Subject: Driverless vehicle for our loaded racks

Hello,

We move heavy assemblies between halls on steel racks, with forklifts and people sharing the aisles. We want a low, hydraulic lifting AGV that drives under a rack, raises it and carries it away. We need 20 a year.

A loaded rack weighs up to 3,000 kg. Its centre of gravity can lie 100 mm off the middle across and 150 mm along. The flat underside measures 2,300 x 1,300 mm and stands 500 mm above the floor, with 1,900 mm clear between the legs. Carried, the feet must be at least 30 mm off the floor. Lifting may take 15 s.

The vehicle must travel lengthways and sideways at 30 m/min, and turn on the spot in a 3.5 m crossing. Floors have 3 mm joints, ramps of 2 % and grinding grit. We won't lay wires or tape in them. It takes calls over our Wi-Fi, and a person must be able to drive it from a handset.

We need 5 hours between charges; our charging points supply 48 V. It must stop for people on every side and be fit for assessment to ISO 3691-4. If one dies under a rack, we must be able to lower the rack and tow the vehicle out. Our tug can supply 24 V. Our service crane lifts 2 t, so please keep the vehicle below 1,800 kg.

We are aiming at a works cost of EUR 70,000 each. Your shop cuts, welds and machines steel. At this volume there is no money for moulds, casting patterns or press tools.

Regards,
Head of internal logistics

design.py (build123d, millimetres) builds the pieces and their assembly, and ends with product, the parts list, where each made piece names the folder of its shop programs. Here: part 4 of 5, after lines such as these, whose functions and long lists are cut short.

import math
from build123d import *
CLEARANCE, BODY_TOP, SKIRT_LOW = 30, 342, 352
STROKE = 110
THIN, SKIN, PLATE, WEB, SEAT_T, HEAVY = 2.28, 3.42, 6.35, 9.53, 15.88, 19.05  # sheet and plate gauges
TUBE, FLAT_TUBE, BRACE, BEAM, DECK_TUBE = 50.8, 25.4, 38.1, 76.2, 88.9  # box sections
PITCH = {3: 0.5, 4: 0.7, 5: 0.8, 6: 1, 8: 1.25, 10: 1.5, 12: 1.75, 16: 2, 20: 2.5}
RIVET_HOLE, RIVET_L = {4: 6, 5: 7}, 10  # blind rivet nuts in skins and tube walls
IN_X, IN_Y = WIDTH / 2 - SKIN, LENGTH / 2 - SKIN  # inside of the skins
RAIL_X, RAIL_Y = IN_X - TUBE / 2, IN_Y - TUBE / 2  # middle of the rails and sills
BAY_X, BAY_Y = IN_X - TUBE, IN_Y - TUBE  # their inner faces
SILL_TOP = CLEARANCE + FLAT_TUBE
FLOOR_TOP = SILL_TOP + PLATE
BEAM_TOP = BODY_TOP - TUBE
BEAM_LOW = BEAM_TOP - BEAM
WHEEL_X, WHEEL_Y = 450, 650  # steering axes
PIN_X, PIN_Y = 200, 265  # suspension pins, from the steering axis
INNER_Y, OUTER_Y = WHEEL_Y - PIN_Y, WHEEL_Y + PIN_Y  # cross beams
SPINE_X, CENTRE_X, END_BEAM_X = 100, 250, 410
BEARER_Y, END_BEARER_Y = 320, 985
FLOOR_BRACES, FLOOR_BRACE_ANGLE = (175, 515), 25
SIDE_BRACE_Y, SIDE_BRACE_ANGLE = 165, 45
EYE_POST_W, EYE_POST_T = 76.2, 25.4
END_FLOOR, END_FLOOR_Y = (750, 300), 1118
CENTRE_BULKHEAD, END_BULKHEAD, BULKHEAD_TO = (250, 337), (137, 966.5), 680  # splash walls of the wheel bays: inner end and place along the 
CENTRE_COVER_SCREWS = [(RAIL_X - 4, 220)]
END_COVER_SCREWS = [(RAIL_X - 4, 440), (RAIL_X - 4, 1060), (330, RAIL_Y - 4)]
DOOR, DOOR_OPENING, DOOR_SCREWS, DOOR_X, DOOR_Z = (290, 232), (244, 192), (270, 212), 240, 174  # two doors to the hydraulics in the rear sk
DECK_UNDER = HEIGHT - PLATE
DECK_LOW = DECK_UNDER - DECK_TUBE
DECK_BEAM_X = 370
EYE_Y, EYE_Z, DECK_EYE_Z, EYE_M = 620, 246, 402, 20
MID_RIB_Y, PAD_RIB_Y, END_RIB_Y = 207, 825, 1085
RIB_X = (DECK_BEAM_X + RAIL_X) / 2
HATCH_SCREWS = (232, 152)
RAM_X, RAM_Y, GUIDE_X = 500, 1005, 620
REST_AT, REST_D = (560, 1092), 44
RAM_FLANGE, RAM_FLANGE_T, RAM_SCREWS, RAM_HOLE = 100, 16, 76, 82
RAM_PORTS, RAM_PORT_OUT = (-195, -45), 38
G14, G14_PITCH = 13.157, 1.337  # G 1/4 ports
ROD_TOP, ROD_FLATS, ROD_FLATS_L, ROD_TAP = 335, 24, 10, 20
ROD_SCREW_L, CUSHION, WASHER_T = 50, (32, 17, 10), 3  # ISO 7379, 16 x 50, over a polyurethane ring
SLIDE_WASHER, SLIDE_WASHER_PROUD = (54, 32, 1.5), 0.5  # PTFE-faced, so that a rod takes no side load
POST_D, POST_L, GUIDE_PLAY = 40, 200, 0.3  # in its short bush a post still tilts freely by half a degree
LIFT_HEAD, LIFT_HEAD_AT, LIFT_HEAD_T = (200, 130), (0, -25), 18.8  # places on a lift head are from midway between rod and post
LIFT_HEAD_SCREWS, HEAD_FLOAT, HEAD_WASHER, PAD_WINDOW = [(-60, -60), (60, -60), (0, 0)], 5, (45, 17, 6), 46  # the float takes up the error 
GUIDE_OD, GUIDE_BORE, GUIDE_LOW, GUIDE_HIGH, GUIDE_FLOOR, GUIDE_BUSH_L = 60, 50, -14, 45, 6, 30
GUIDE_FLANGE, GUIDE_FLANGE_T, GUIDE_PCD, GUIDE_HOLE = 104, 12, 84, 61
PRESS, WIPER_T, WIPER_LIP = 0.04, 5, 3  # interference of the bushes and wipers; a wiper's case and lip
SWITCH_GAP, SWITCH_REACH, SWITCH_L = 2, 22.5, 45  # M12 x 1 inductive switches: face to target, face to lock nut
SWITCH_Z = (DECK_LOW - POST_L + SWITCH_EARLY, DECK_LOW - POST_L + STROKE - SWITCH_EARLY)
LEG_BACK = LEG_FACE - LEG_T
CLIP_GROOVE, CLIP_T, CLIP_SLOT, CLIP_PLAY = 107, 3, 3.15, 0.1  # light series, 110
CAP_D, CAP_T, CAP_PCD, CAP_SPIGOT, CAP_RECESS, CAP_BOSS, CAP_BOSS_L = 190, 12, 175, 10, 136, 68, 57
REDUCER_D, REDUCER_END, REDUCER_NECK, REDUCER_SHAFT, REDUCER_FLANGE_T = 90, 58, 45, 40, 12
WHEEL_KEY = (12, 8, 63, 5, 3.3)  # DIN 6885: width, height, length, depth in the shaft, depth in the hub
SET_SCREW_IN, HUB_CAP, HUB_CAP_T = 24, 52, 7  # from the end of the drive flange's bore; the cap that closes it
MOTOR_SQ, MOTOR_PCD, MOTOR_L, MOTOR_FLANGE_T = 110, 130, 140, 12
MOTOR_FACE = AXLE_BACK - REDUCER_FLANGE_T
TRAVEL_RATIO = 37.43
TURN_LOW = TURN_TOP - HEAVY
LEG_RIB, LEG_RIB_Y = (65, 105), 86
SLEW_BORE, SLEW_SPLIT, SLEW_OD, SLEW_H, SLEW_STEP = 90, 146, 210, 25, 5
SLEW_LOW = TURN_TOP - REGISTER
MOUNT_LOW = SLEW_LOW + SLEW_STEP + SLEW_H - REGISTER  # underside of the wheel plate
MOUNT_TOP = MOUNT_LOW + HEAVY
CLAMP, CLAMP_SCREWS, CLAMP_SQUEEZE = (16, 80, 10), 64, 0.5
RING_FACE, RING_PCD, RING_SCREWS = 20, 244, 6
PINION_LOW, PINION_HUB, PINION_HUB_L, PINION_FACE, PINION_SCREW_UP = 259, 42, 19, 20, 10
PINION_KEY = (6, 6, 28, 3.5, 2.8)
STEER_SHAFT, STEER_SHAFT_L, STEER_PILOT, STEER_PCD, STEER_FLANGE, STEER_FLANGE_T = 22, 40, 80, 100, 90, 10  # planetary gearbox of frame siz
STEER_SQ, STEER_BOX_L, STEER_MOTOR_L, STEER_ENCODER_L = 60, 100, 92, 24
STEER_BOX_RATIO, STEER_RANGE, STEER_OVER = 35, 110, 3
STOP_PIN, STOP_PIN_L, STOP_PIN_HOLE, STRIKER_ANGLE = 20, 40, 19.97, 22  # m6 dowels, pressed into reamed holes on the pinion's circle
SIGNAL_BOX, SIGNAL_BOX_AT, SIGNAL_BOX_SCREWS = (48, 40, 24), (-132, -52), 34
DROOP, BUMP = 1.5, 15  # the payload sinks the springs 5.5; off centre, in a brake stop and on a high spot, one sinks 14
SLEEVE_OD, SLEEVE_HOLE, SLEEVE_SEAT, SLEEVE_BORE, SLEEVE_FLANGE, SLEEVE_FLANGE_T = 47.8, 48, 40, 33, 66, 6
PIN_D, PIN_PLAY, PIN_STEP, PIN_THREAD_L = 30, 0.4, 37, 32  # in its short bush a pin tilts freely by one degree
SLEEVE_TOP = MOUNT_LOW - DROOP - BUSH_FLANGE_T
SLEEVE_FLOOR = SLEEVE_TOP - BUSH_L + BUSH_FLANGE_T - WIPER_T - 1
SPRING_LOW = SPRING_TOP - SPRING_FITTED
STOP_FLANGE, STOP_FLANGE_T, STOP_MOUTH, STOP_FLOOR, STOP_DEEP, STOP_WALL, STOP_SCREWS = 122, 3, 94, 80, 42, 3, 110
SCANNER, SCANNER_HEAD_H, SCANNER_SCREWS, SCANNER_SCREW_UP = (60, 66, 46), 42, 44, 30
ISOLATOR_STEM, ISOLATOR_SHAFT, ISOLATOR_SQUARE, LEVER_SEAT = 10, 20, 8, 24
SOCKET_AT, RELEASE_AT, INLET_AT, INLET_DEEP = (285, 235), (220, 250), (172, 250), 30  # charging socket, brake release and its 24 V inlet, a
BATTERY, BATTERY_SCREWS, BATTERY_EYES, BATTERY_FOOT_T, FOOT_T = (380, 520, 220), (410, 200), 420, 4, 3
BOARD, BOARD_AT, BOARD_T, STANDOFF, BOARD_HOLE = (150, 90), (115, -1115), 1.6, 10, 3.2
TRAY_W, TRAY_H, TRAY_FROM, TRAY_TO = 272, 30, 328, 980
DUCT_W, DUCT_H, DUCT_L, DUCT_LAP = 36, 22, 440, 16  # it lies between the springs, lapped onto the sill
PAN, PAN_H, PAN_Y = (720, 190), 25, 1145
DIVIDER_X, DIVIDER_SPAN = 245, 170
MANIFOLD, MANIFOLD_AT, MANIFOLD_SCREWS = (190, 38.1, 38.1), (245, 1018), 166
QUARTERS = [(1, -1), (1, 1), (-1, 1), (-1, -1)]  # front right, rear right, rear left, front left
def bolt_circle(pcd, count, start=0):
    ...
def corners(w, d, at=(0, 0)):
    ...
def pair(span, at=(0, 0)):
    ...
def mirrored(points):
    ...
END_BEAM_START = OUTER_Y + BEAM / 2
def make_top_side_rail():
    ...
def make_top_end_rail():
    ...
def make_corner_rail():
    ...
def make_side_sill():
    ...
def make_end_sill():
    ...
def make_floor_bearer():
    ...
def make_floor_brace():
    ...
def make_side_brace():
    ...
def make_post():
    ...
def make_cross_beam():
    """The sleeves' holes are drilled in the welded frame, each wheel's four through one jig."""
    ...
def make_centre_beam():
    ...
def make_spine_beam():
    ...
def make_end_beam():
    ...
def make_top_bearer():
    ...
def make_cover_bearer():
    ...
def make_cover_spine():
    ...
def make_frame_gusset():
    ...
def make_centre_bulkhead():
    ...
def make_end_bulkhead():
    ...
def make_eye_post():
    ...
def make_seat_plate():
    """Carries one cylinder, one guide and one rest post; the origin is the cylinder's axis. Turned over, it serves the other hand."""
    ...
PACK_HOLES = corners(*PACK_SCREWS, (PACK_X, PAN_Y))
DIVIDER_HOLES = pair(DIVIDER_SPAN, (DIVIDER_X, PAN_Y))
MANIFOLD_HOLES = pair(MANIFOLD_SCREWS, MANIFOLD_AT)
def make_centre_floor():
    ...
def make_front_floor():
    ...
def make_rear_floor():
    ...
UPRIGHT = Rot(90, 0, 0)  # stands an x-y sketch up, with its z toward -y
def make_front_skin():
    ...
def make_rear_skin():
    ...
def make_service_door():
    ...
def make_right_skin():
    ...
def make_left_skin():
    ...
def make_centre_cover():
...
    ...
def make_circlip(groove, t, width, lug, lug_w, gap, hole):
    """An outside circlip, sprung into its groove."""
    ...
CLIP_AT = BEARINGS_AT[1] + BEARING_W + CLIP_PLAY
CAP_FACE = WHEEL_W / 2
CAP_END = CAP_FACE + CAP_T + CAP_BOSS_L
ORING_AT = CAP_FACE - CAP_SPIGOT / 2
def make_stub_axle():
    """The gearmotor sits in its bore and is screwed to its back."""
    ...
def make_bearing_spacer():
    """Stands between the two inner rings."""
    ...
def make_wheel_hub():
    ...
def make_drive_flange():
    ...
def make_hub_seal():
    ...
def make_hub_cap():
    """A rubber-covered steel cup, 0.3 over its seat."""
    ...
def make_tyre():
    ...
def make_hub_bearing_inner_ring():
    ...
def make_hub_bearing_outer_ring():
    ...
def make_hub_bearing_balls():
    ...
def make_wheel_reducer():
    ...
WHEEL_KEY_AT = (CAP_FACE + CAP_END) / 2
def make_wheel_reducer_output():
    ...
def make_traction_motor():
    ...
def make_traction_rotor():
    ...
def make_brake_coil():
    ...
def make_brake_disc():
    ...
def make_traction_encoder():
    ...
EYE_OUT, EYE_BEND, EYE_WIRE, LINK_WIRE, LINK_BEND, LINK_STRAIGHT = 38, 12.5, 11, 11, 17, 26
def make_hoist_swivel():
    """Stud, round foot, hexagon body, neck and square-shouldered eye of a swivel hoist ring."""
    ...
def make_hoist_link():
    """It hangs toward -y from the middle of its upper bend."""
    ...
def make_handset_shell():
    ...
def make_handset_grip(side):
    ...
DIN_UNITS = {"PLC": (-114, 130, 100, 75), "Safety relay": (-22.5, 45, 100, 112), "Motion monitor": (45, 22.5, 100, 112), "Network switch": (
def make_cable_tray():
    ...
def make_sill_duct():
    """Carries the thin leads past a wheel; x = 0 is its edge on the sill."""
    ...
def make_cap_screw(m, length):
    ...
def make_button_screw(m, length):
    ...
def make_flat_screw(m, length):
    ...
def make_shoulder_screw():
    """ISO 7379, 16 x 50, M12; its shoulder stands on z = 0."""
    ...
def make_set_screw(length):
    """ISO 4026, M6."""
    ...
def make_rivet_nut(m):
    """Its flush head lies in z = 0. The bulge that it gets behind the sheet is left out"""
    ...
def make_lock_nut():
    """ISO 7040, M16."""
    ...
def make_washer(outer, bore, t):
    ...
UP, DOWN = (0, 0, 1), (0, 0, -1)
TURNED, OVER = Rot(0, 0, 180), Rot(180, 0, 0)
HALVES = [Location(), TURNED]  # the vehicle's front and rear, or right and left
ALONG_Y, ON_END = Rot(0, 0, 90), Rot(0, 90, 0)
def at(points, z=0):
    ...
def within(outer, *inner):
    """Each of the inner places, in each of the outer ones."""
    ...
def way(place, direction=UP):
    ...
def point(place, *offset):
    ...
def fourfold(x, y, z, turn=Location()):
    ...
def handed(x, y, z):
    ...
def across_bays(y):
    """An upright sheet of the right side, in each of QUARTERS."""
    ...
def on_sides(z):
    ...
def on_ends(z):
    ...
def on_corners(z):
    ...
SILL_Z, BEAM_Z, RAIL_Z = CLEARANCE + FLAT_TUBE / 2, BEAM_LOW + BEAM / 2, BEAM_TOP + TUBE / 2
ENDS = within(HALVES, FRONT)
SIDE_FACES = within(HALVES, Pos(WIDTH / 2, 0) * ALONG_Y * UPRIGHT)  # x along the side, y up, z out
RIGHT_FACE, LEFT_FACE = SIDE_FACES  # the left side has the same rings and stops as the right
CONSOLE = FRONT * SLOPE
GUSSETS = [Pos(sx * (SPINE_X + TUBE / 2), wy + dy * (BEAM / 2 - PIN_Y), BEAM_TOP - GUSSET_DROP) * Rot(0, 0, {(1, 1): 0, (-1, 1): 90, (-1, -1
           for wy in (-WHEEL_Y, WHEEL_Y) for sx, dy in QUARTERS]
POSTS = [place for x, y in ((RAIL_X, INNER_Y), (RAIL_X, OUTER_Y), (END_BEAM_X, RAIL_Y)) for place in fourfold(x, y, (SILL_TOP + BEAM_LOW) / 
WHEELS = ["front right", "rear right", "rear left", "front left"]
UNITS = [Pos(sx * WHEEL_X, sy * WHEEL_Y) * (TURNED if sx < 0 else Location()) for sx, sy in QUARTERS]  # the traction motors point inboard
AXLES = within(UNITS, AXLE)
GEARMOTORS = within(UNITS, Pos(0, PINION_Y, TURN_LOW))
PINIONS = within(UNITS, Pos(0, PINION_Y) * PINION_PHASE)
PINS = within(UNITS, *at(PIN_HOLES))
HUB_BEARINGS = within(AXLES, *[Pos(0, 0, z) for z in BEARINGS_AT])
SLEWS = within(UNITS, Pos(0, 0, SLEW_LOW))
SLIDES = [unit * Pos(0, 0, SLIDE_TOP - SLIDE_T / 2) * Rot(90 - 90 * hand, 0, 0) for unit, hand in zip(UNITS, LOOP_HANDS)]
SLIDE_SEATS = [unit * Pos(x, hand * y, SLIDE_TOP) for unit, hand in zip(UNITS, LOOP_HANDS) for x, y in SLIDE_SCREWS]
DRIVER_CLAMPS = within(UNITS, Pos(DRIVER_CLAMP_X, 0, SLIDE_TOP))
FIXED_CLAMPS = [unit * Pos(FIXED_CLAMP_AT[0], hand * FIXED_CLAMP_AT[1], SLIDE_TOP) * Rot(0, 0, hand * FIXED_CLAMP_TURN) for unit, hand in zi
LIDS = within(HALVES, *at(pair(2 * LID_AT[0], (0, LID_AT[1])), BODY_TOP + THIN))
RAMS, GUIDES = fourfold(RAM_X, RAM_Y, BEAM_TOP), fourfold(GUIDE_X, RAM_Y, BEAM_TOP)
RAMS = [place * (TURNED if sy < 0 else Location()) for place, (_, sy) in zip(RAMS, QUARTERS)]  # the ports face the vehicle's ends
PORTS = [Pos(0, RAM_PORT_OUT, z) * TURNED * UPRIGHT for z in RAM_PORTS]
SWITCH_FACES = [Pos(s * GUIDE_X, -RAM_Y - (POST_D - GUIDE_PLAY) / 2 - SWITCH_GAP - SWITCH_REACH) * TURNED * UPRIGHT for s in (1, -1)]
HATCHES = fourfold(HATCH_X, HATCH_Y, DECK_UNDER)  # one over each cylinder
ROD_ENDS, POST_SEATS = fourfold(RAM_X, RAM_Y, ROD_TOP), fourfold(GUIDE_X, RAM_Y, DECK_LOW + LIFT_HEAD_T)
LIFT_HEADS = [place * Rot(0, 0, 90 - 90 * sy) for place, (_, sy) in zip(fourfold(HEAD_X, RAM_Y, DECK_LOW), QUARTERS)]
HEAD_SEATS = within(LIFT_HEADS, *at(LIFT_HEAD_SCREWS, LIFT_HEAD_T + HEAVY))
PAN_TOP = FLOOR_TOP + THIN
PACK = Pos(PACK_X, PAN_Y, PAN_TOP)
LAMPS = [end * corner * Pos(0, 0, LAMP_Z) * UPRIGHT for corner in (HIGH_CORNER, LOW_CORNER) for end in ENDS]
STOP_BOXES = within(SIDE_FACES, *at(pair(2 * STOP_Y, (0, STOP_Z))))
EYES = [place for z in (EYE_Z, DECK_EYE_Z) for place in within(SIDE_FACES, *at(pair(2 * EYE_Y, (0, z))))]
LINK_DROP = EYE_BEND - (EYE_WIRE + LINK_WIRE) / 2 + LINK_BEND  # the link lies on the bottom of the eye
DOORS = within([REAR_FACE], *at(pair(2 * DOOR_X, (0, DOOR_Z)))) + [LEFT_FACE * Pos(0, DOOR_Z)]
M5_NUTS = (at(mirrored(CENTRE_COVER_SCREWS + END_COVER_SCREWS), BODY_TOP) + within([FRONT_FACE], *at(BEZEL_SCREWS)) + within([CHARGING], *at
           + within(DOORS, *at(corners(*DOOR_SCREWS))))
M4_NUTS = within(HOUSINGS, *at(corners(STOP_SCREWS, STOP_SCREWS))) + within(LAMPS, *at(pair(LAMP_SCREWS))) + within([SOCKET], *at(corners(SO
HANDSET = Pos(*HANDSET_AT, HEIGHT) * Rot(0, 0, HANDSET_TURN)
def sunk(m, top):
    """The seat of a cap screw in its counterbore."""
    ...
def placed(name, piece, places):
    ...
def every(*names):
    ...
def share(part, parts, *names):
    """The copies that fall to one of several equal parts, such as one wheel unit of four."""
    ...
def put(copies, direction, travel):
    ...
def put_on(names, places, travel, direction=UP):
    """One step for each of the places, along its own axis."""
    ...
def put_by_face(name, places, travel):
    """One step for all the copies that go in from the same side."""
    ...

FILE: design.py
def equipment_steps():
    return [
        put(every("Guide housing", "Rest post"), UP, 150),
        put(every("Guide bush"), UP, 60),
        put(every("Guide wiper"), UP, 30),
        put(every("Cylinder barrel", "Cylinder rod"), UP, 290),
        put(every("Guide screw", "Cylinder screw", "Rest screw"), UP, 80),
        *put_on(["Holding valve", "Port elbow"], within(RAMS, PORTS[0]), 20),
        put(every("Lift switch"), (0, -1, 0), 40),
        {"put": every("Return manifold"), "path": [[0, 60, 0], [0, 0, 300]]},
        put(every("Drip pan", "Battery", "Drive plate", "DIN rail", "Navigation computer", "Board standoff"), UP, 310),
        put(every("Power pack", "Flow divider", "Output board"), UP, 310),
        put(every("Pack screw, thread lock", "Manifold screw", "Battery screw, thread lock", "Drive plate screw", "Rail screw, thread lock", "Board screw"), UP, 40),
        put(every("Servo drive", "Fuse holder", "Branch fuses", "Contactor", "Precharge resistor", "Distribution block", "Converter"), UP, 310),
        *[put([copy], UP, 310) for copy in every(*DIN_UNITS)],
        put(every("Unit screw, thread lock"), UP, 40),
    ]


def fitting_steps():
    face, behind = way(CONSOLE), way(CONSOLE, DOWN)
    scanners = every("Obstacle scanner", "Navigation scanner")
    steps = [
        {"group": "console", "steps": [
            {"put": every("Bezel")},
            put(every("Console"), (0, 1, 0), 60),
            put(every("Console cheek"), (0, 1, 0), 60),
            put(every("Legend plate", "Touchscreen", "Screen glass", "Start button", "Start lens", "Power button", "Buzzer") + share(4, 5, "Stop button", "Stop button head"), face, 90),
            put(every("Screen clamp", "Start button nut", "Power button nut", "Buzzer nut") + share(4, 5, "Stop button nut"), behind, 60),
            put(every("Start contacts") + share(4, 5, "Stop contacts"), behind, 50)]},
        put(["@console"], (0, -1, 0), 100),
        put(every("Bezel screw, thread lock", "Antenna"), (0, -1, 0), 30),
        {"put": every("Antenna nut"), "path": [[0, 80, 0], [0, 0, 200]]},
        put(every("Charging block", "Charging contact"), (0, 1, 0), 30),
        put(every("Charging screw"), (0, 1, 0), 30),
        put(every("Charging socket", "Brake release", "Towing inlet"), (-1, 0, 0), 60),
        put(every("Socket screw"), (-1, 0, 0), 20),
        *[{"put": every(name), "path": [[80, 0, 0], [0, 0, 200]]} for name in ("Towing inlet nut", "Brake release nut", "Brake release contacts")],
        *put_by_face("Service door", DOORS, 30),
        *put_on(["Door screw"], DOORS, 30),
        {"group": "isolator", "steps": [{"put": share(4, 5, "Stop housing")}, put(every("Isolator"), (1, 0, 0), 30), *[put(every(name), (-1, 0, 0), 45) for name in ("Isolator nut", "Isolator lever", "Isolator screw")]]},
        put(["@isolator"], (-1, 0, 0), 110),
        put(share(4, 5, "Stop housing screw"), (-1, 0, 0), 20),
    ]
    for k, place in enumerate(STOP_BOXES):
        steps += [{"group": f"side stop {k + 1}", "steps": [{"put": share(k, 5, "Stop housing")}, put(share(k, 5, "Stop button", "Stop button head"), way(place), 70),
                                                            put(share(k, 5, "Stop button nut"), way(place, DOWN), 20), put(share(k, 5, "Stop contacts"), way(place, DOWN), 20)]},
                  put([f"@side stop {k + 1}"], way(place), 100), put(share(k, 5, "Stop housing screw"), way(place), 20)]
    for k, place in enumerate(LAMPS):
        own, out = lambda *names: share(k, 4, *names), way(place)
        steps += [put(own("Grommet", "Lamp base", "Lamp lens"), out, 20), put(own("Lamp screw"), out, 50),
                  {"group": f"scanner {k + 1}", "steps": [{"put": own("Scanner hood")}, put([scanners[k], f"{scanners[k].split('-')[0]} window-{k % 2 + 1}"], out, 100),
                                                          put(own("Scanner screw, thread lock"), way(place, DOWN), 20)]},
                  put([f"@scanner {k + 1}"], out, 170), *[{"put": own(name), "path": [[0, 0, 20], [120 * v for v in out]]} for name in ("Hood washer", "Hood screw, thread lock")]]
    steps += [{"group": f"end cover {k + 1}", "steps": [{"put": share(k, 2, "End cover")}, put(share(k, 2, "Lid frame"), UP, 20), put(share(k, 2, "Cable lid"), UP, 20)]} for k in range(2)]
    return steps + [put(every("Centre cover"), UP, 30), put(["@end cover 1"], UP, 30), put(["@end cover 2"], UP, 30), put(every("Cover screw, thread lock"), UP, 20)]


def deck_steps():
    return [
        {"group": "deck", "steps": [
            {"put": every("Deck plate")},
            put(every("Hatch ledge"), DOWN, 20),
            put(every("Deck side beam", "Deck end beam"), DOWN, 100),
            *put_on(["Eye boss"], SIDE_FACES, 60),
            put(every("Deck long beam"), DOWN, 100),
            put(every("Deck centre rib", "Deck side rib"), DOWN, 100),
            *put_on(["Side skirt"], SIDE_FACES, 20),
            put(every("End skirt"), DOWN, 100),
            put(every("Lift pad"), DOWN, 50)]},  # welded last, on four levelled stands
        put(every("Pad socket", "Guide post"), UP, 220),
        put(every("Rod pad"), UP, 30),
        put(every("Slide washer"), UP, 30),
        put(every("Lift head"), UP, 30),
        put(every("Rod cushion"), UP, 30),
        put(every("Deck washer"), UP, 30),
        put(every("Rod screw, thread lock", "Post screw, thread lock"), UP, 80),  # tightened with the rods run out and no deck on, against a spanner on the flats
        put(["@deck"], UP, 100),
        put(every("Head washer"), UP, 100),
        put(every("Head screw, thread lock"), UP, 120),  # through the hatches, with the deck on its rest posts
        put(every("Hatch"), UP, 20),
        put(every("Hatch screw, thread lock"), UP, 20),
        *[put(share(k, 8, "Hoist ring", "Hoist link"), way(place), 40) for k, place in enumerate(EYES)],
        put(every(*HANDSET_PARTS), UP, 20),
    ]


TRACTION = ["Traction motor", "Traction rotor", "Brake coil", "Brake disc", "Traction encoder", "Wheel reducer", "Wheel reducer output"]
STEERING = ["Steering motor", "Steering rotor", "Steering encoder", "Steering reducer", "Steering reducer output"]
HANDSET_PARTS = ["Handset", "Handset right grip", "Handset left grip", "Handset stick", "Handset cross key", "Handset key", "Handset button", "Handset trigger"]


def bodies():
    found = {"chassis": every("Centre floor"),
             "deck": every("Deck plate", "End skirt", "Side skirt", "Deck side beam", "Deck end beam", "Deck long beam", "Deck centre rib", "Deck side rib", "Eye boss", "Lift pad", "Hatch ledge", "Hatch",
                           "Hatch screw, thread lock", "Lift head", "Head washer", "Head screw, thread lock", "Slide washer",
                           "Cylinder rod", "Rod pad", "Pad socket", "Rod cushion", "Guide post", "Deck washer", "Rod screw, thread lock", "Post screw, thread lock", *HANDSET_PARTS) + share(1, 2, "Hoist ring", "Hoist link")}
    for k, name in enumerate(WHEELS):
        own = lambda *names: share(k, 4, *names)
        found[f"{name} mount"] = own("Wheel plate", "Ring gear", "Ring gear screw, thread lock", "Stop pin", "Slewing outer ring", "Outer ring screw, thread lock", "Spring pin", "Pin screw, thread lock", "Spring seat", "Spring nut",
                                     "Slide sheet", "Slide screw, thread lock", "Clamp screw, thread lock") + share(4 + k, 8, "Cable clamp")
        found[f"{name} carrier"] = own("Turning plate", "Wheel leg", "Leg rib", "Striker pin", "Slewing inner ring", "Slewing balls", "Inner ring screw, thread lock", "Stub axle", "Axle screw, thread lock", "Axle circlip",
                                       "Hub bearing inner ring", "Bearing spacer", "Wheel reducer", "Traction motor", "Brake coil", "Traction encoder", "Motor screw, thread lock", "Steering reducer",
                                       "Steering motor", "Steering encoder", "Gearmotor screw, thread lock", "Steering limit switch", "Signal box", "Signal box screw, thread lock",
                                       "Cable driver", "Driver screw, thread lock") + share(k, 8, "Cable clamp")
        found[f"{name} wheel"] = own("Wheel hub", "Hub cap", "Tyre", "Hub bearing outer ring", "Hub bearing balls", "Drive flange", "Hub seal", "Flange screw, thread lock", "Wheel key", "Key screw, thread lock", "Wheel reducer output")
        found[f"{name} traction rotor"] = own("Traction rotor", "Brake disc")
        found[f"{name} pinion"] = own("Pinion", "Pinion key", "Pinion screw, thread lock", "Steering reducer output")
        found[f"{name} steering rotor"] = own("Steering rotor")
    return found


def joints():
    found = [{"name": "lift", "type": "slide", "on": "chassis", "moves": "deck", "at": point(GUIDES[0]), "axis": UP, "range": [0, STROKE]}]
    for name, unit, axle, gearmotor in zip(WHEELS, UNITS, AXLES, GEARMOTORS):
        hinge = lambda joint, body, place: {"name": f"{name} {joint}", "type": "hinge", "on": f"{name} carrier", "moves": f"{name} {body}", "at": point(place), "axis": way(place)}
        found += [{"name": f"{name} suspension", "type": "slide", "on": "chassis", "moves": f"{name} mount", "at": point(unit, PIN_X, PIN_Y, BEAM_Z), "axis": UP, "range": [-DROOP, BUMP]},
                  {"name": f"{name} steering", "type": "hinge", "on": f"{name} mount", "moves": f"{name} carrier", "at": point(unit, 0, 0, SLEW_LOW + SLEW_TRACK[1]), "axis": UP, "range": [-STEER_RANGE, STEER_RANGE]},
                  hinge("travel", "wheel", axle), hinge("traction rotor", "traction rotor", axle * Pos(0, 0, MOTOR_FACE)),
                  hinge("pinion", "pinion", gearmotor), hinge("steering rotor", "steering rotor", gearmotor * Pos(0, 0, -STEER_BOX_L))]
    return found


def made(name, material, finish):
    return {name: {"folder": name.lower().replace(" ", "_"), "material": material, "finish": finish}}


def unit(bought, parts):
    """The parts of one bought unit, each as (material, finish, grams) and its threads."""
    return {name: {"bought": bought, "material": material, "finish": finish, "grams": grams} | ({"threads": list(threads)} if threads else {})
            for name, (material, finish, grams, *threads) in parts.items()}


def thread(d, z0, z1, xy=(0, 0), pitch=None, male=False):
    return {"male": male, "d": d, "pitch": pitch or PITCH[d], "from": [*xy, z0], "to": [*xy, z1]}


def pieces():
    yellow, s235, s355 = "#f7d20a paint", "mild steel S235", "structural steel S355"
    found = {}
    for name in ("Top side rail", "Top end rail", "Corner rail", "Side sill", "End sill", "Floor bearer", "Floor brace", "Side brace", "Post", "Cross beam", "Centre beam", "Spine beam", "End beam",
                 "Top bearer", "Cover bearer", "Cover spine", "Frame gusset", "Eye post", "Seat plate", "Spring sleeve", "Deck plate", "Deck side beam", "Deck end beam", "Deck long beam",
                 "Deck centre rib", "Deck side rib", "Eye boss", "Lift pad", "High shelf", "Low shelf"):
        found |= made(name, s355, yellow)
    for name in ("Centre floor", "Front floor", "Rear floor", "Cable tray", "Centre bulkhead", "End bulkhead", "Service door", "Switch bracket", "Front skin", "Rear skin", "Right skin", "Left skin", "Centre cover", "End cover", "End skirt", "Side skirt",
                 "Hatch ledge", "Hatch", "Bezel", "Console", "Console cheek", "Sill duct", "Lid frame", "Cable lid"):
        found |= made(name, s235, yellow)
    for name in ("Wheel plate", "Turning plate", "Wheel leg", "Leg rib"):
        found |= made(name, s355, "#2b2d30 paint")
    for row in (("Scanner hood", s235, "#38363a paint"), ("Drip pan", s235, "dark grey paint"), ("Spring seat", s355, "zinc steel"), ("Stop housing", "PA12", "#1f4796 paint"),
                ("Drive plate", "aluminium 5052-H32", "aluminium"), ("Legend plate", "aluminium 5052-H32", "aluminium"), ("Output board", "FR4", "green"),
                ("Bearing spacer", s355, "blackened steel"), ("Spring pin", "steel C45", "chrome"), ("Guide post", "steel C45", "chrome"),
                ("Suspension spring", "spring steel", "blue paint"), ("Guide housing", "steel C45", "blackened steel"), ("Rest post", "steel C45", "zinc steel"),
                ("Rod pad", "alloy steel 42CrMo4", "blackened steel"), ("Pad socket", "alloy steel 42CrMo4", "blackened steel"), ("Ring gear", "alloy steel 42CrMo4", "blackened steel"),
                ("Pinion", "case-hardening steel 16MnCr5", "blackened steel"), ("Stub axle", "steel C45", "blackened steel"), ("Wheel hub", "cast iron", "blackened steel"),
                ("Drive flange", "steel C45", "blackened steel"), ("Lift head", s355, "blackened steel"), ("Cable driver", "PA12", "white plastic"), ("Cable clamp", "PA12", "white plastic"),
                ("Slide sheet", "acetal (POM)", "white plastic")):
        found |= made(*row)
    found["Spring pin"]["threads"] = [thread(16, PIN_END, PIN_SEAT - PIN_RELIEF[1], male=True)]
    for name, size in {"Axle screw, thread lock": "ISO4762 M10x35", "Inner ring screw, thread lock": "ISO4762 M8x30", "Outer ring screw, thread lock": "ISO4762 M8x25", "Guide screw": "ISO4762 M10x25", "Ring gear screw, thread lock": "ISO4762 M8x20",
                       "Flange screw, thread lock": "ISO4762 M8x25", "Motor screw, thread lock": "ISO4762 M8x40", "Gearmotor screw, thread lock": "ISO4762 M6x20", "Signal box screw, thread lock": "ISO4762 M4x30", "Pin screw, thread lock": "ISO4762 M12x25",
                       "Cylinder screw": "ISO4762 M12x30", "Rest screw": "ISO4762 M12x50", "Post screw, thread lock": "ISO4762 M16x45", "Deck washer": "ISO7089 M16",
                       "Spring nut": "ISO7040 M16", "Stop pin": "ISO2338 20x40", "Striker pin": "ISO2338 20x40", "Pinion screw, thread lock": "ISO4026 M6x8",
                       "Hub seal": "ORING 146x2.5", "Pack screw, thread lock": "ISO4762 M6x12", "Manifold screw": "ISO4762 M6x45",
                       "Battery screw, thread lock": "ISO4762 M6x10", "Drive plate screw": "ISO4762 M6x16", "Unit screw, thread lock": "ISO4762 M5x10", "Rail screw, thread lock": "ISO7380 M5x8", "Board screw": "ISO4762 M3x6",
                       "Cover screw, thread lock": "ISO7380 M5x12", "Bezel screw, thread lock": "ISO7380 M5x12", "Door screw": "ISO7380 M5x12", "Hood screw, thread lock": "ISO4762 M5x10", "Charging screw": "ISO4762 M5x25",
                       "Scanner screw, thread lock": "ISO7380 M4x10", "Stop housing screw": "ISO7380 M4x12", "Isolator screw": "ISO7380 M4x12", "Socket screw": "ISO7380 M4x12",
                       "Lamp screw": "ISO7380 M4x12", "Hatch screw, thread lock": "ISO10642 M6x14", "Key screw, thread lock": "ISO4026 M6x10", "Head screw, thread lock": "ISO4762 M16x45",
                       "Slide screw, thread lock": "ISO7380 M5x12", "Driver screw, thread lock": "ISO4762 M5x65", "Clamp screw, thread lock": "ISO4762 M5x16", "Hood washer": "ISO7089 M5"}.items():
        found[name] = {"bought": size}
    for name in ("Bezel screw, thread lock", "Hood screw, thread lock", "Hood washer", "Hatch screw, thread lock", "Door screw"):
        found[name]["finish"] = yellow
    for name in ("Lamp screw", "Stop housing screw", "Socket screw"):
        found[name]["finish"] = "zinc steel"
    across = lambda d, pitch, a, b: {"male": False, "d": d, "pitch": pitch, "from": a, "to": b}
    ram_top, port = ROD_TOP - BEAM_TOP, thread(G14, 0, -10, pitch=G14_PITCH, male=True)
    barrel, nut = (lambda d, pitch, deep: thread(d, 0, -deep, pitch=pitch, male=True)), (lambda d, pitch, h: thread(d, 0, -h, pitch=pitch))
    scanner_taps = [across(4, PITCH[4], [x, 0, z], [x, -8, z]) for x, z in pair(SCANNER_SCREWS, (0, SCANNER_SCREW_UP - SKIN))]
    switch = ("brass", "nickel", 25, thread(12, SWITCH_REACH, 0, pitch=1, male=True))
    for bought, parts in {
        f"geared servo motor 48 V 1.5 kW 5 N m 3000 rpm, planetary reducer {TRAVEL_RATIO}:1 with lip seal, spring brake 8 N m 24 V, safety sin/cos encoder, PL d": {
            "Traction motor": ("aluminium", "black paint", 4200), "Traction rotor": ("steel", "steel", 2200), "Brake coil": ("steel", "zinc steel", 1400), "Brake disc": ("steel", "black", 150),
            "Traction encoder": ("aluminium", "black plastic", 90), "Wheel reducer": ("steel", "grey paint", 3500), "Wheel reducer output": ("steel", "steel", 2850)},
        f"geared servo motor 48 V 400 W 1.27 N m 3000 rpm, planetary gearbox {STEER_BOX_RATIO}:1 for 110 N m, output in taper roller bearings for 4 kN radial, safety multi-turn absolute encoder, PL d": {
            "Steering motor": ("aluminium", "black paint", 900), "Steering rotor": ("steel", "steel", 400), "Steering encoder": ("aluminium", "black plastic", 90),
            "Steering reducer": ("steel", "red paint", 2400), "Steering reducer output": ("steel", "steel", 400)},
        "four-point ball slewing bearing 90 x 210 x 30, 12 x M8 on 112 and on 187, sealed, greased, static 135 kN": {
            "Slewing inner ring": ("steel", "steel", 1620), "Slewing balls": ("steel", "chrome", 180),
            "Slewing outer ring": ("steel", "steel", 3030, *[thread(8, SLEW_STEP + SLEW_H, SLEW_STEP, xy) for xy in OUTER_RING_HOLES])},
        "deep groove ball bearing 61922-2RS C3, 110 x 150 x 20, static 45 kN": {
            "Hub bearing inner ring": ("steel", "steel", 350), "Hub bearing outer ring": ("steel", "steel", 440), "Hub bearing balls": ("steel", "chrome", 120)},
        "cast polyurethane tread 250 x 130 x 200, 93 Shore A, 1950 kg": {"Tyre": ("polyurethane", "#b5651d plastic", 2730)},
        "sealing cap VK 52 x 7, NBR on a steel cup": {"Hub cap": ("rubber NBR", "black rubber", 18)},
        "self-lubricating flanged bush 30 x 40 x 20, flange 50 x 5, bronze with graphite plugs": {"Spring bush": ("bronze", "bronze", 105)},
        "self-lubricating bush 40 x 50 x 30, bronze with graphite plugs": {"Guide bush": ("bronze", "bronze", 160)},
        "rod wiper 30 x 40 x 5/8, NBR in a steel case": {"Pin wiper": ("rubber NBR", "black rubber", 9)},
        "rod wiper 40 x 50 x 5/8, NBR in a steel case": {"Guide wiper": ("rubber NBR", "black rubber", 14)},
        "polyurethane spring ring 32 x 17 x 10, 80 Shore A": {"Rod cushion": ("polyurethane rubber", "#b5651d rubber", 7)},
        "thrust washer 32 x 54 x 1.5, ISO 6525, PTFE on a steel back": {"Slide washer": ("steel", "dark grey paint", 16)},
        "hardened clamping washer DIN 6340, 17 x 45 x 6": {"Head washer": ("steel", "blackened steel", 64)},
        "shoulder screw 16 x 50, M12, ISO 7379, 12.9": {"Rod screw, thread lock": ("steel", "blackened steel", 125, thread(12, -4, -18, male=True))},
        "shaft circlip 110 x 3, light series, groove 107 x 3.15": {"Axle circlip": ("spring steel", "blackened spring steel", 48)},
        "parallel key DIN6885 A 12 x 8 x 63, steel C45": {"Wheel key": ("steel C45", "bright steel", 45.5)},
        "parallel key DIN6885 A 6 x 6 x 28, steel C45": {"Pinion key": ("steel C45", "bright steel", 7.5)},
        "inductive limit switch M12 x 1, 24 V PNP NO, 4 mm, with lock nut": {"Steering limit switch": switch},
        "inductive proximity switch M12 x 1, 24 V PNP NO, 4 mm, with lock nut": {"Lift switch": switch},
        "sensor junction box, 4 ports, IP67": {"Signal box": ("PA6", "grey plastic", 90)},
        "hydraulic cylinder 50/28 x 110, double-acting, head flange, G 1/4, 160 bar": {
            "Cylinder barrel": ("steel", "black paint", 4230, *[across(G14, G14_PITCH, [0, RAM_PORT_OUT, z], [0, RAM_PORT_OUT - 12, z]) for z in RAM_PORTS]),
            "Cylinder rod": ("steel, hard chromed", "chrome", 1450, thread(12, ram_top, ram_top - ROD_TAP))},
        "twin counterbalance valve G 1/4 on a banjo bolt, spring chambers vented to air, pilot ratio 8, set to 80 bar": {"Holding valve": ("steel", "zinc steel", 750, port)},
        "hydraulic banjo elbow G 1/4 for 8 mm pipe": {"Port elbow": ("steel", "zinc steel", 70, port)},
        "hydraulic power pack 48 V 1.5 kW, gear pump 4.7 l/min, filter, relief valve 100 bar, rod-side relief 30 bar, vented counterbalance lowering valve 80 bar with pilot ratio 3, pressure switch, hand pump, 4/3 solenoid valve 24 V 20 W with manual override, 6 l tank with oil": {
            "Power pack": ("steel", "black paint", 19800)},
        "gear flow divider, 4 equal sections with phasing valves set to 80 bar, suction checks and an adjustable pressure switch on each outlet, G 1/4": {"Flow divider": ("cast iron", "grey paint", 5350)},
        "hydraulic manifold, 5 ports G 1/4": {"Return manifold": ("aluminium", "aluminium", 800)},
        "LiFePO4 battery 48 V 120 Ah with protection board, thermistors and CAN, steel case with two lifting eyes": {"Battery": ("steel", "#2f6b3a paint", 68000)},
        "two-axis servo drive 48 V, 50 A + 15 A, 100 A + 30 A peak, brake output with an input for outside release, encoder outputs, CANopen, safe torque off, screw terminals": {"Servo drive": ("aluminium", "dark grey paint", 1500)},
        "fuse holder with ANL fuse 250 A 80 V and terminal boots": {"Fuse holder": ("PA6", "black plastic", 200)},
        "three-way branch fuse block 80 V, with fuses of 125 A, 15 A and 5 A": {"Branch fuses": ("PA6", "black plastic", 180)},
        "battery isolator switch 48 V 275 A, for a 22 mm hole": {
            "Isolator": ("PA6", "black plastic", 280, thread(22, ISOLATOR_STEM, -STOP_WALL, pitch=1.5, male=True), thread(4, ISOLATOR_SHAFT, ISOLATOR_STEM)),
            "Isolator nut": ("brass", "nickel", 10, nut(22, 1.5, 5)), "Isolator lever": ("PA6", "red plastic", 20)},
        "sealed DC contactor 350 A with mirror contact and terminal boots, coil 24 V with suppressor": {"Contactor": ("PA6", "black plastic", 500)},
        "precharge resistor 22 ohm 50 W with relay": {"Precharge resistor": ("aluminium", "gold", 60)},
        "two-pole distribution block 250 A with branch fuses": {"Distribution block": ("PA6", "grey plastic", 450)},
        "DC/DC converter 48 V to 24 V 15 A": {"Converter": ("aluminium", "aluminium", 850)},
        "SLAM navigation controller 24 V 25 W, CAN, Ethernet, handset receiver": {"Navigation computer": ("aluminium", "dark grey paint", 1200)},
        "DIN rail TS35 x 7.5, 400 mm": {"DIN rail": ("steel", "zinc steel", 145)},
        "PLC 24 V, 24 inputs, 16 outputs, with rail clip": {"PLC": ("PC", "#4a5560 plastic", 450)},
        "modular configurable safety relay 24 V, twelve two-channel inputs, six safe outputs of 2 A, four field-select outputs, PL e, with rail clip": {"Safety relay": ("PA6", "yellow plastic", 300)},
        "safe motion module for the safety relay, two encoder inputs: speed, direction and position, PL d, with rail clip": {"Motion monitor": ("PA6", "yellow plastic", 140)},
        "Ethernet switch 24 V, 8 ports, with rail clip": {"Network switch": ("aluminium", "grey paint", 300)},
        "industrial Wi-Fi client 24 V, two antenna sockets, with rail clip": {"Radio": ("aluminium", "blue paint", 350)},
        "male-female hexagon standoff M3 x 10 + 6, 5.5 across flats, brass": {"Board standoff": ("brass", "brass", 2.2, thread(3, -0.75, -6, male=True), thread(3, STANDOFF, STANDOFF - 6))},
        "touchscreen 7 inch, 24 V 6 W, with rear clamps": {"Touchscreen": ("ABS", "#2a2a32 plastic", 650), "Screen glass": ("glass", "#4b4a58 plastic", 60), "Screen clamp": ("PA6", "black plastic", 10)},
        "mushroom emergency stop button for a 22 mm hole, twist release, 2 NC": {
            "Stop button": ("PA6", "#e88a12 plastic", 14, barrel(22, 1.5, 13)), "Stop button head": ("PA6", "red plastic", 14), "Stop button nut": ("PA6", "grey plastic", 4, nut(22, 1.5, 5)),
            "Stop contacts": ("PA6", "grey plastic", 28)},
        "green illuminated push button for a 22 mm hole, 1 NO, 24 V": {
            "Start button": ("PA6", "black plastic", 12, barrel(22, 1.5, 13)), "Start lens": ("PC", "#35e0a8 plastic", 2.5), "Start button nut": ("PA6", "grey plastic", 3, nut(22, 1.5, 5)),
            "Start contacts": ("PA6", "grey plastic", 30)},
        "stainless latching power switch for a 19 mm hole, 5 A": {
            "Power button": ("stainless steel 304", "stainless steel", 18, barrel(19, 1, 30)), "Power button nut": ("brass", "nickel", 3, nut(19, 1, 3))},
        "panel buzzer 19 mm, 24 V, 85 dB": {"Buzzer": ("ABS", "#d8d8dc plastic", 14, barrel(19, 1, 30)), "Buzzer nut": ("brass", "nickel", 3, nut(19, 1, 3))},
        "whip antenna 2.4 and 5 GHz on an SMA bulkhead": {"Antenna": ("TPE", "black plastic", 20, barrel(6.35, 0.706, 14)), "Antenna nut": ("brass", "brass", 0.6, nut(6.35, 0.706, 2))},
        "2D laser obstacle scanner 270 deg, 24 V 3 W, two safety outputs, 16 switched field sets": {
            "Obstacle scanner": ("aluminium", "#dcdcdf paint", 190, *scanner_taps), "Obstacle scanner window": ("PC", "black plastic", 60)},
        "2D laser navigation scanner 270 deg, 25 m, 24 V 4 W, Ethernet, two safety outputs, 16 switched field sets": {
            "Navigation scanner": ("aluminium", "#1c1c1e paint", 190, *scanner_taps), "Navigation scanner window": ("PC", "black plastic", 60)},
        "LED warning lamp 24 V 2 W, red": {"Lamp base": ("ABS", "white plastic", 25), "Lamp lens": ("PC", "#d0140f plastic", 45)},
        "push-in rubber grommet for a 16 mm hole, 16 x 12, 3.5 mm panel": {"Grommet": ("rubber EPDM", "black rubber", 1.5)},
        "blind rivet nut M5, flush head, steel, for a 7 mm hole": {"M5 rivet nut": ("steel", "zinc steel", 1.5, thread(5, 0, -RIVET_L))},
        "blind rivet nut M4, flush head, steel, for a 6 mm hole": {"M4 rivet nut": ("steel", "zinc steel", 1.2, thread(4, 0, -RIVET_L))},
        "swivel hoist ring M20, grade 80, 2 t, with link": {"Hoist ring": ("steel", "#f0561d paint", 290, barrel(EYE_M, PITCH[EYE_M], 27)), "Hoist link": ("steel", "#f0561d paint", 140)},
        "charging contact plate 60 V 100 A, two poles": {"Charging block": ("PA6", "black plastic", 330), "Charging contact": ("copper", "copper", 150)},
        "panel charging socket 60 V 100 A, two touch-proof poles, two pilot contacts that break first, with cap": {"Charging socket": ("PA6", "black plastic", 260)},
        "two-pole panel inlet for a 22 mm hole, 24 V 10 A, pull-out plug, with cap": {
            "Towing inlet": ("PA6", "black plastic", 25, barrel(22, 1.5, INLET_DEEP)), "Towing inlet nut": ("PA6", "grey plastic", 3, nut(22, 1.5, 5))},
        "maintained key switch for a 22 mm hole, 24 V 6 A, 1 NO + 1 NC": {
            "Brake release": ("zinc", "chrome", 40, barrel(22, 1.5, 13)), "Brake release nut": ("PA6", "grey plastic", 3, nut(22, 1.5, 5)), "Brake release contacts": ("PA6", "grey plastic", 28)},
        "wireless gamepad handset 2.4 GHz": {
            "Handset": ("ABS", "#e6e6e8 plastic", 230), "Handset right grip": ("ABS", "#33322f plastic", 15), "Handset left grip": ("ABS", "#33322f plastic", 15),
            "Handset stick": ("ABS", "#33322f plastic", 3), "Handset cross key": ("ABS", "#33322f plastic", 3), "Handset key": ("ABS", "orange plastic", 0.5),
            "Handset button": ("ABS", "#33322f plastic", 0.1), "Handset trigger": ("ABS", "#33322f plastic", 1)},
    }.items():
        found |= unit(bought, parts)
    found["Axle circlip"]["flexible"] = True
    return found


if __name__ == "__main__":
    assembly = Compound(children=[
        *placed("Centre floor", make_centre_floor(), [Pos(0, 0, SILL_TOP)]),  # Centre floor
        *placed("Front floor", make_front_floor(), [Pos(0, -END_FLOOR_Y, SILL_TOP)]),  # Front floor
        *placed("Rear floor", make_rear_floor(), [Pos(0, END_FLOOR_Y, SILL_TOP)]),  # Rear floor
        *placed("Side sill", make_side_sill(), on_sides(SILL_Z)),  # Side sill
        *placed("End sill", make_end_sill(), on_ends(SILL_Z)),  # End sill
        *placed("Corner rail", make_corner_rail(), on_corners(SILL_Z) + on_corners(BODY_TOP - FLAT_TUBE / 2)),  # Corner rail
        *placed("Floor bearer", make_floor_bearer(), [Pos(0, s * y, SILL_Z) for y in (BEARER_Y, END_BEARER_Y) for s in (-1, 1)]),  # Floor bearer
        *placed("Floor brace", make_floor_brace(), [Pos(s * x, 0, SILL_Z) * Rot(0, 90 + 90 * s * (-1) ** k, 0) * Rot(0, 0, FLOOR_BRACE_ANGLE - 90) for k, x in enumerate(FLOOR_BRACES) for s in (-1, 1)]),  # Floor brace
        *placed("Side brace", make_side_brace(), [place * Rot(0, 0, 90 - 90 * sy) * Plane.YZ.location * Rot(0, 0, SIDE_BRACE_ANGLE - 90) for place, (_, sy) in zip(fourfold(RAIL_X, SIDE_BRACE_Y, (SILL_TOP + BEAM_TOP) / 2), QUARTERS)]),  # Side brace
        *placed("Post", make_post(), POSTS),  # Post
        *placed("Eye post", make_eye_post(), fourfold(IN_X - EYE_POST_T / 2, EYE_Y, EYE_Z)),  # Eye post
        *placed("Cable tray", make_cable_tray(), within(HALVES, Pos(0, -(TRAY_FROM + TRAY_TO) / 2, FLOOR_TOP))),  # Cable tray
        *placed("Centre bulkhead", make_centre_bulkhead(), across_bays(CENTRE_BULKHEAD[1])),  # Centre bulkhead
        *placed("End bulkhead", make_end_bulkhead(), across_bays(END_BULKHEAD[1])),  # End bulkhead
        *placed("Sill duct", make_sill_duct(), within(UNITS, Pos(BAY_X + DUCT_LAP - WHEEL_X, 0, SILL_TOP))),  # Sill duct
        *placed("Cross beam", make_cross_beam(), [Pos(0, y, BEAM_Z) for y in (-OUTER_Y, -INNER_Y, INNER_Y, OUTER_Y)]),  # Cross beam
        *placed("Centre beam", make_centre_beam(), within(HALVES, Pos(CENTRE_X, 0, BEAM_Z) * ALONG_Y)),  # Centre beam
        *placed("Spine beam", make_spine_beam(), fourfold(SPINE_X, WHEEL_Y, BEAM_Z, ALONG_Y)),  # Spine beam
        *placed("End beam", make_end_beam(), fourfold(END_BEAM_X, (END_BEAM_START + IN_Y) / 2, BEAM_Z, ALONG_Y)),  # End beam
        *placed("Frame gusset", make_frame_gusset(), GUSSETS),  # Frame gusset
        *placed("Seat plate", make_seat_plate(), handed(RAM_X, RAM_Y, BEAM_TOP - SEAT_T / 2)),  # Seat plate
        *placed("Switch bracket", make_switch_bracket(), SWITCH_FACES),  # Switch bracket
        *placed("Top side rail", make_top_side_rail(), on_sides(RAIL_Z)),  # Top side rail
        *placed("Top end rail", make_top_end_rail(), on_ends(RAIL_Z)),  # Top end rail
        *placed("Top bearer", make_top_bearer(), within(HALVES, Pos(0, -BEARER_Y, RAIL_Z))),  # Top bearer
        *placed("Cover bearer", make_cover_bearer(), within(HALVES, Pos(0, -END_BEARER_Y, RAIL_Z))),  # Cover bearer
        *placed("Cover spine", make_cover_spine(), within(HALVES, Pos(0, -(BEARER_Y + END_BEARER_Y) / 2, RAIL_Z) * ALONG_Y)),  # Cover spine
        *placed("Front skin", make_front_skin(), ENDS[:1]),  # Front skin
        *placed("Rear skin", make_rear_skin(), ENDS[1:]),  # Rear skin
        *placed("Right skin", make_right_skin(), [RIGHT_FACE * Pos(0, 0, -SKIN)]),  # Right skin
        *placed("Left skin", make_left_skin(), [LEFT_FACE * Pos(0, 0, -SKIN)]),  # Left skin
        *placed("M5 rivet nut", make_rivet_nut(5), M5_NUTS),  # M5 rivet nut
        *placed("M4 rivet nut", make_rivet_nut(4), M4_NUTS),  # M4 rivet nut
        *placed("Service door", make_service_door(), DOORS),  # Service door
        *placed("Door screw", make_button_screw(5, 12), within(DOORS, *at(corners(*DOOR_SCREWS), THIN))),  # Door screw
        *placed("Centre cover", make_centre_cover(), [Pos(0, 0, BODY_TOP)]),  # Centre cover
        *placed("End cover", make_end_cover(), within(HALVES, Pos(0, 0, BODY_TOP))),  # End cover
        *placed("Lid frame", make_lid_frame(), LIDS),  # Lid frame
        *placed("Cable lid", make_cable_lid(), within(LIDS, Pos(0, 0, SKIN))),  # Cable lid
        *placed("Cover screw, thread lock", make_button_screw(5, 12), at(mirrored(CENTRE_COVER_SCREWS + END_COVER_SCREWS), BODY_TOP + THIN)),  # Cover screw, thread lock

        *placed("Spring sleeve", make_spring_sleeve(), within(PINS, Pos(0, 0, BEAM_LOW))),  # Spring sleeve
        *placed("Spring bush", make_spring_bush(), within(PINS, Pos(0, 0, SLEEVE_TOP))),  # Spring bush
        *placed("Pin wiper", make_wiper(PIN_D - PIN_PLAY, SLEEVE_SEAT), within(PINS, Pos(0, 0, SLEEVE_FLOOR + WIPER_T) * OVER)),  # Pin wiper
        *placed("Spring pin", make_spring_pin(), within(PINS, Pos(0, 0, MOUNT_LOW))),  # Spring pin

        *placed("Suspension spring", make_suspension_spring(), within(PINS, Pos(0, 0, SPRING_LOW))),  # Suspension spring
        *placed("Spring seat", make_spring_seat(), within(PINS, Pos(0, 0, SPRING_LOW - SPRING_SEAT_T))),  # Spring seat
        *placed("Spring nut", make_lock_nut(), within(PINS, Pos(0, 0, SPRING_LOW - SPRING_SEAT_T) * OVER)),  # Spring nut
        *placed("Pin screw, thread lock", make_cap_screw(12, 25), within(PINS, Pos(0, 0, sunk(12, MOUNT_TOP)))),  # Pin screw, thread lock
        *placed("Wheel plate", make_wheel_plate(), within(UNITS, Pos(0, 0, MOUNT_LOW))),  # Wheel plate

        *placed("Ring gear", make_ring_gear(), within(UNITS, Pos(0, 0, MOUNT_LOW - RING_FACE))),  # Ring gear
        *placed("Ring gear screw, thread lock", make_cap_screw(8, 20), within(UNITS, *at(RING_HOLES, sunk(8, MOUNT_TOP)))),  # Ring gear screw, thread lock
        *placed("Slewing outer ring", make_slewing_outer_ring(), SLEWS),  # Slewing outer ring
        *placed("Slewing inner ring", make_slewing_inner_ring(), SLEWS),  # Slewing inner ring
        *placed("Slewing balls", make_slewing_balls(), SLEWS),  # Slewing balls
        *placed("Outer ring screw, thread lock", make_cap_screw(8, 25), within(UNITS, *at(OUTER_RING_HOLES, sunk(8, MOUNT_TOP)))),  # Outer ring screw, thread lock
        *placed("Inner ring screw, thread lock", make_cap_screw(8, 30), within(SLEWS, *at(INNER_RING_SCREWS, sunk(8, SLEW_H)))),  # Inner ring screw, thread lock
        *placed("Turning plate", make_turning_plate(), within(UNITS, Pos(0, 0, TURN_LOW))),  # Turning plate
        *placed("Wheel leg", make_wheel_leg(), within(AXLES, Pos(0, 0, LEG_BACK))),  # Wheel leg
        *placed("Leg rib", make_leg_rib(), within(UNITS, *[Pos(LEG_BACK, s * LEG_RIB_Y, TURN_LOW) * UPRIGHT * TURNED for s in (-1, 1)])),  # Leg rib
        *placed("Striker pin", make_stop_pin(), within(UNITS, *at(STRIKERS_AT, TURN_LOW))),  # Striker pin
        *placed("Stop pin", make_stop_pin(), within(UNITS, *at(STOP_PINS_AT, MOUNT_TOP - STOP_PIN_L))),  # Stop pin
        *placed("Steering reducer", make_steering_reducer(), GEARMOTORS),  # Steering reducer
        *placed("Steering reducer output", make_steering_output(), within(PINIONS, Pos(0, 0, TURN_LOW))),  # Steering reducer output
        *placed("Steering motor", make_steering_motor(), GEARMOTORS),  # Steering motor
        *placed("Steering rotor", make_steering_rotor(), GEARMOTORS),  # Steering rotor
        *placed("Steering encoder", make_steering_encoder(), GEARMOTORS),  # Steering encoder
        *placed("Gearmotor screw, thread lock", make_cap_screw(6, 20), within(UNITS, *within(at(STEER_HOLES, TURN_LOW - STEER_FLANGE_T), OVER))),  # Gearmotor screw, thread lock
        *placed("Pinion", make_pinion(), within(PINIONS, Pos(0, 0, PINION_LOW))),  # Pinion
        *placed("Pinion key", make_key(PINION_KEY), within(PINIONS, key_place(STEER_SHAFT, PINION_KEY, PINION_KEY_AT))),  # Pinion key
        *placed("Pinion screw, thread lock", make_set_screw(8), within(PINIONS, key_place(STEER_SHAFT, PINION_KEY, PINION_LOW + PINION_SCREW_UP) * Pos(0, 0, PINION_KEY[1] + 8))),  # Pinion screw, thread lock
        *placed("Steering limit switch", make_proximity_switch(), within(UNITS, *at(LIMITS_AT, TURN_LOW))),  # Steering limit switch
        *placed("Signal box", make_signal_box(), within(UNITS, Pos(*SIGNAL_BOX_AT, TURN_LOW))),  # Signal box
        *placed("Signal box screw, thread lock", make_cap_screw(4, 30), within(UNITS, *within(at(SIGNAL_BOX_HOLES, TURN_LOW - SIGNAL_BOX[2]), OVER))),  # Signal box screw, thread lock
        *placed("Cable driver", make_cable_driver(), SLEWS),  # Cable driver
        *placed("Slide sheet", make_slide_sheet(), SLIDES),  # Slide sheet
        *placed("Slide screw, thread lock", make_button_screw(5, 12), SLIDE_SEATS),  # Slide screw, thread lock
        *placed("Cable clamp", make_cable_clamp(), DRIVER_CLAMPS + FIXED_CLAMPS),  # Cable clamp
        *placed("Driver screw, thread lock", make_cap_screw(5, 65), within(DRIVER_CLAMPS, *at(CLAMP_HOLES, sunk(5, CLAMP[2])))),  # Driver screw, thread lock
        *placed("Clamp screw, thread lock", make_cap_screw(5, 16), within(FIXED_CLAMPS, *at(CLAMP_HOLES, sunk(5, CLAMP[2])))),  # Clamp screw, thread lock

        *placed("Stub axle", make_stub_axle(), AXLES),  # Stub axle
        *placed("Axle screw, thread lock", make_cap_screw(10, 35), within(AXLES, *within(at(AXLE_HOLES, LEG_BACK), OVER))),  # Axle screw, thread lock
        *placed("Hub bearing inner ring", make_hub_bearing_inner_ring(), HUB_BEARINGS),  # Hub bearing inner ring
        *placed("Hub bearing outer ring", make_hub_bearing_outer_ring(), HUB_BEARINGS),  # Hub bearing outer ring
        *placed("Hub bearing balls", make_hub_bearing_balls(), HUB_BEARINGS),  # Hub bearing balls
        *placed("Bearing spacer", make_bearing_spacer(), AXLES),  # Bearing spacer
        *placed("Axle circlip", make_circlip(CLIP_GROOVE, CLIP_T, 7, 9.6, 9, 14, 3.5), within(AXLES, Pos(0, 0, CLIP_AT))),  # Axle circlip
        *placed("Wheel hub", make_wheel_hub(), AXLES),  # Wheel hub
        *placed("Tyre", make_tyre(), AXLES),  # Tyre
        *placed("Drive flange", make_drive_flange(), AXLES),  # Drive flange
        *placed("Hub cap", make_hub_cap(), within(AXLES, Pos(0, 0, CAP_END))),  # Hub cap
        *placed("Hub seal", make_hub_seal(), within(AXLES, Pos(0, 0, ORING_AT))),  # Hub seal
        *placed("Flange screw, thread lock", make_cap_screw(8, 25), within(AXLES, *at(CAP_HOLES, CAP_FACE + CAP_T))),  # Flange screw, thread lock
        *placed("Wheel key", make_key(WHEEL_KEY), within(AXLES, key_place(REDUCER_SHAFT, WHEEL_KEY, WHEEL_KEY_AT))),  # Wheel key
        *placed("Key screw, thread lock", make_set_screw(10), within(AXLES, key_place(REDUCER_SHAFT, WHEEL_KEY, CAP_END - SET_SCREW_IN) * Pos(0, 0, WHEEL_KEY[1] + 10))),  # Key screw, thread lock
        *placed("Wheel reducer", make_wheel_reducer(), AXLES),  # Wheel reducer
        *placed("Wheel reducer output", make_wheel_reducer_output(), AXLES),  # Wheel reducer output
        *placed("Traction motor", make_traction_motor(), AXLES),  # Traction motor
        *placed("Traction rotor", make_traction_rotor(), AXLES),  # Traction rotor
        *placed("Brake coil", make_brake_coil(), AXLES),  # Brake coil
        *placed("Brake disc", make_brake_disc(), AXLES),  # Brake disc
        *placed("Traction encoder", make_traction_encoder(), AXLES),  # Traction encoder
        *placed("Motor screw, thread lock", make_cap_screw(8, 40), within(AXLES, *within(at(MOTOR_HOLES, MOTOR_FACE - MOTOR_FLANGE_T), OVER))),  # Motor screw, thread lock

        *placed("Cylinder barrel", make_cylinder_barrel(), RAMS),  # Cylinder barrel
        *placed("Cylinder rod", make_cylinder_rod(), RAMS),  # Cylinder rod
        *placed("Cylinder screw", make_cap_screw(12, 30), within(RAMS, *at(corners(RAM_SCREWS, RAM_SCREWS), RAM_FLANGE_T))),  # Cylinder screw
        *placed("Holding valve", make_holding_valve(), within(RAMS, PORTS[0])),  # Holding valve
        *placed("Port elbow", make_port_elbow(), within(RAMS, PORTS[1])),  # Port elbow
        *placed("Rod pad", make_rod_pad(), fourfold(RAM_X, RAM_Y, DECK_LOW, OVER)),  # Rod pad
        *placed("Pad socket", make_pad_socket(), fourfold(RAM_X, RAM_Y, DECK_LOW, OVER)),  # Pad socket
        *placed("Slide washer", make_washer(*SLIDE_WASHER), fourfold(RAM_X, RAM_Y, DECK_LOW, OVER)),  # Slide washer
        *placed("Lift head", make_lift_head(), LIFT_HEADS),  # Lift head
        *placed("Guide housing", make_guide_housing(), GUIDES),  # Guide housing
        *placed("Guide bush", make_guide_bush(), within(GUIDES, Pos(0, 0, GUIDE_FLOOR))),  # Guide bush
        *placed("Guide wiper", make_wiper(POST_D - GUIDE_PLAY, GUIDE_BORE), within(GUIDES, Pos(0, 0, GUIDE_FLOOR + GUIDE_BUSH_L))),  # Guide wiper
        *placed("Guide screw", make_cap_screw(10, 25), within(GUIDES, *at(bolt_circle(GUIDE_PCD, 4, 45), GUIDE_FLANGE_T))),  # Guide screw
        *placed("Guide post", make_guide_post(), fourfold(GUIDE_X, RAM_Y, DECK_LOW)),  # Guide post
        *placed("Rest post", make_rest_post(), fourfold(*REST_AT, BEAM_TOP)),  # Rest post
        *placed("Rest screw", make_cap_screw(12, 50), fourfold(*REST_AT, DECK_LOW - REST_SINK)),  # Rest screw
        *placed("Lift switch", make_proximity_switch(), within(SWITCH_FACES, *[Pos(0, z) for z in SWITCH_Z])),  # Lift switch
        *placed("Drip pan", make_drip_pan(), [Pos(0, PAN_Y, FLOOR_TOP)]),  # Drip pan
        *placed("Power pack", make_power_pack(), [PACK]),  # Power pack
        *placed("Flow divider", make_flow_divider(), [Pos(DIVIDER_X, PAN_Y, PAN_TOP)]),  # Flow divider
        *placed("Pack screw, thread lock", make_cap_screw(6, 12), at(PACK_HOLES + DIVIDER_HOLES, PAN_TOP + FOOT_T)),  # Pack screw, thread lock
        *placed("Return manifold", make_return_manifold(), [Pos(*MANIFOLD_AT, FLOOR_TOP)]),  # Return manifold
        *placed("Manifold screw", make_cap_screw(6, 45), at(MANIFOLD_HOLES, FLOOR_TOP + MANIFOLD[2])),  # Manifold screw

        *placed("Deck plate", make_deck_plate(), [Pos(0, 0, DECK_UNDER)]),  # Deck plate
        *placed("End skirt", make_end_skirt(), within(ENDS, Pos(0, 0, SKIRT_LOW))),  # End skirt
        *placed("Side skirt", make_side_skirt(), within(SIDE_FACES, Pos(0, SKIRT_LOW, -SKIN))),  # Side skirt
        *placed("Deck side beam", make_deck_side_beam(), on_sides(DECK_MID)),  # Deck side beam
        *placed("Deck end beam", make_deck_end_beam(), on_ends(DECK_MID)),  # Deck end beam
        *placed("Deck long beam", make_deck_long_beam(), within(HALVES, Pos(DECK_BEAM_X, 0, DECK_MID) * ALONG_Y)),  # Deck long beam
        *placed("Deck centre rib", make_deck_centre_rib(), within(HALVES, *[Pos(0, y, DECK_MID) for y in (MID_RIB_Y, EYE_Y, END_RIB_Y)])),  # Deck centre rib
        *placed("Deck side rib", make_deck_side_rib(), at(mirrored([(RIB_X, y) for y in (MID_RIB_Y, EYE_Y, PAD_RIB_Y, END_RIB_Y)]), DECK_MID)),  # Deck side rib
        *placed("Eye boss", make_eye_boss(), within(EYES[4:], Pos(0, 0, -SKIN - TUBE))),  # Eye boss
        *placed("Lift pad", make_lift_pad(), handed(HEAD_X, RAM_Y, DECK_LOW + LIFT_HEAD_T + HEAVY / 2)),  # Lift pad
        *placed("Head washer", make_washer(*HEAD_WASHER), HEAD_SEATS),  # Head washer
        *placed("Head screw, thread lock", make_cap_screw(16, 45), within(HEAD_SEATS, Pos(0, 0, HEAD_WASHER[2]))),  # Head screw, thread lock
        *placed("Rod cushion", make_rod_cushion(), fourfold(RAM_X, RAM_Y, DECK_LOW + LIFT_HEAD_T)),  # Rod cushion
        *placed("Deck washer", make_washer(30, 17, WASHER_T), within(ROD_ENDS, Pos(0, 0, ROD_SCREW_L - WASHER_T)) + POST_SEATS),  # Deck washer
        *placed("Rod screw, thread lock", make_shoulder_screw(), ROD_ENDS),  # Rod screw, thread lock
        *placed("Post screw, thread lock", make_cap_screw(16, 45), within(POST_SEATS, Pos(0, 0, WASHER_T))),  # Post screw, thread lock
        *placed("Hatch ledge", make_hatch_ledge(), within(HATCHES, Pos(0, 0, -PLATE))),  # Hatch ledge
        *placed("Hatch", make_hatch(), HATCHES),  # Hatch
        *placed("Hatch screw, thread lock", make_flat_screw(6, 14), within(HATCHES, *at(corners(*HATCH_SCREWS), PLATE))),  # Hatch screw, thread lock
        *placed("Hoist ring", make_hoist_swivel(), EYES),  # Hoist ring
        *placed("Hoist link", make_hoist_link(), within(EYES, Pos(0, -LINK_DROP, EYE_OUT))),  # Hoist link
        *placed("Handset", make_handset_shell(), [HANDSET]),  # Handset
        *placed("Handset right grip", make_handset_grip(1), [HANDSET]),  # Handset right grip
        *placed("Handset left grip", make_handset_grip(-1), [HANDSET]),  # Handset left grip
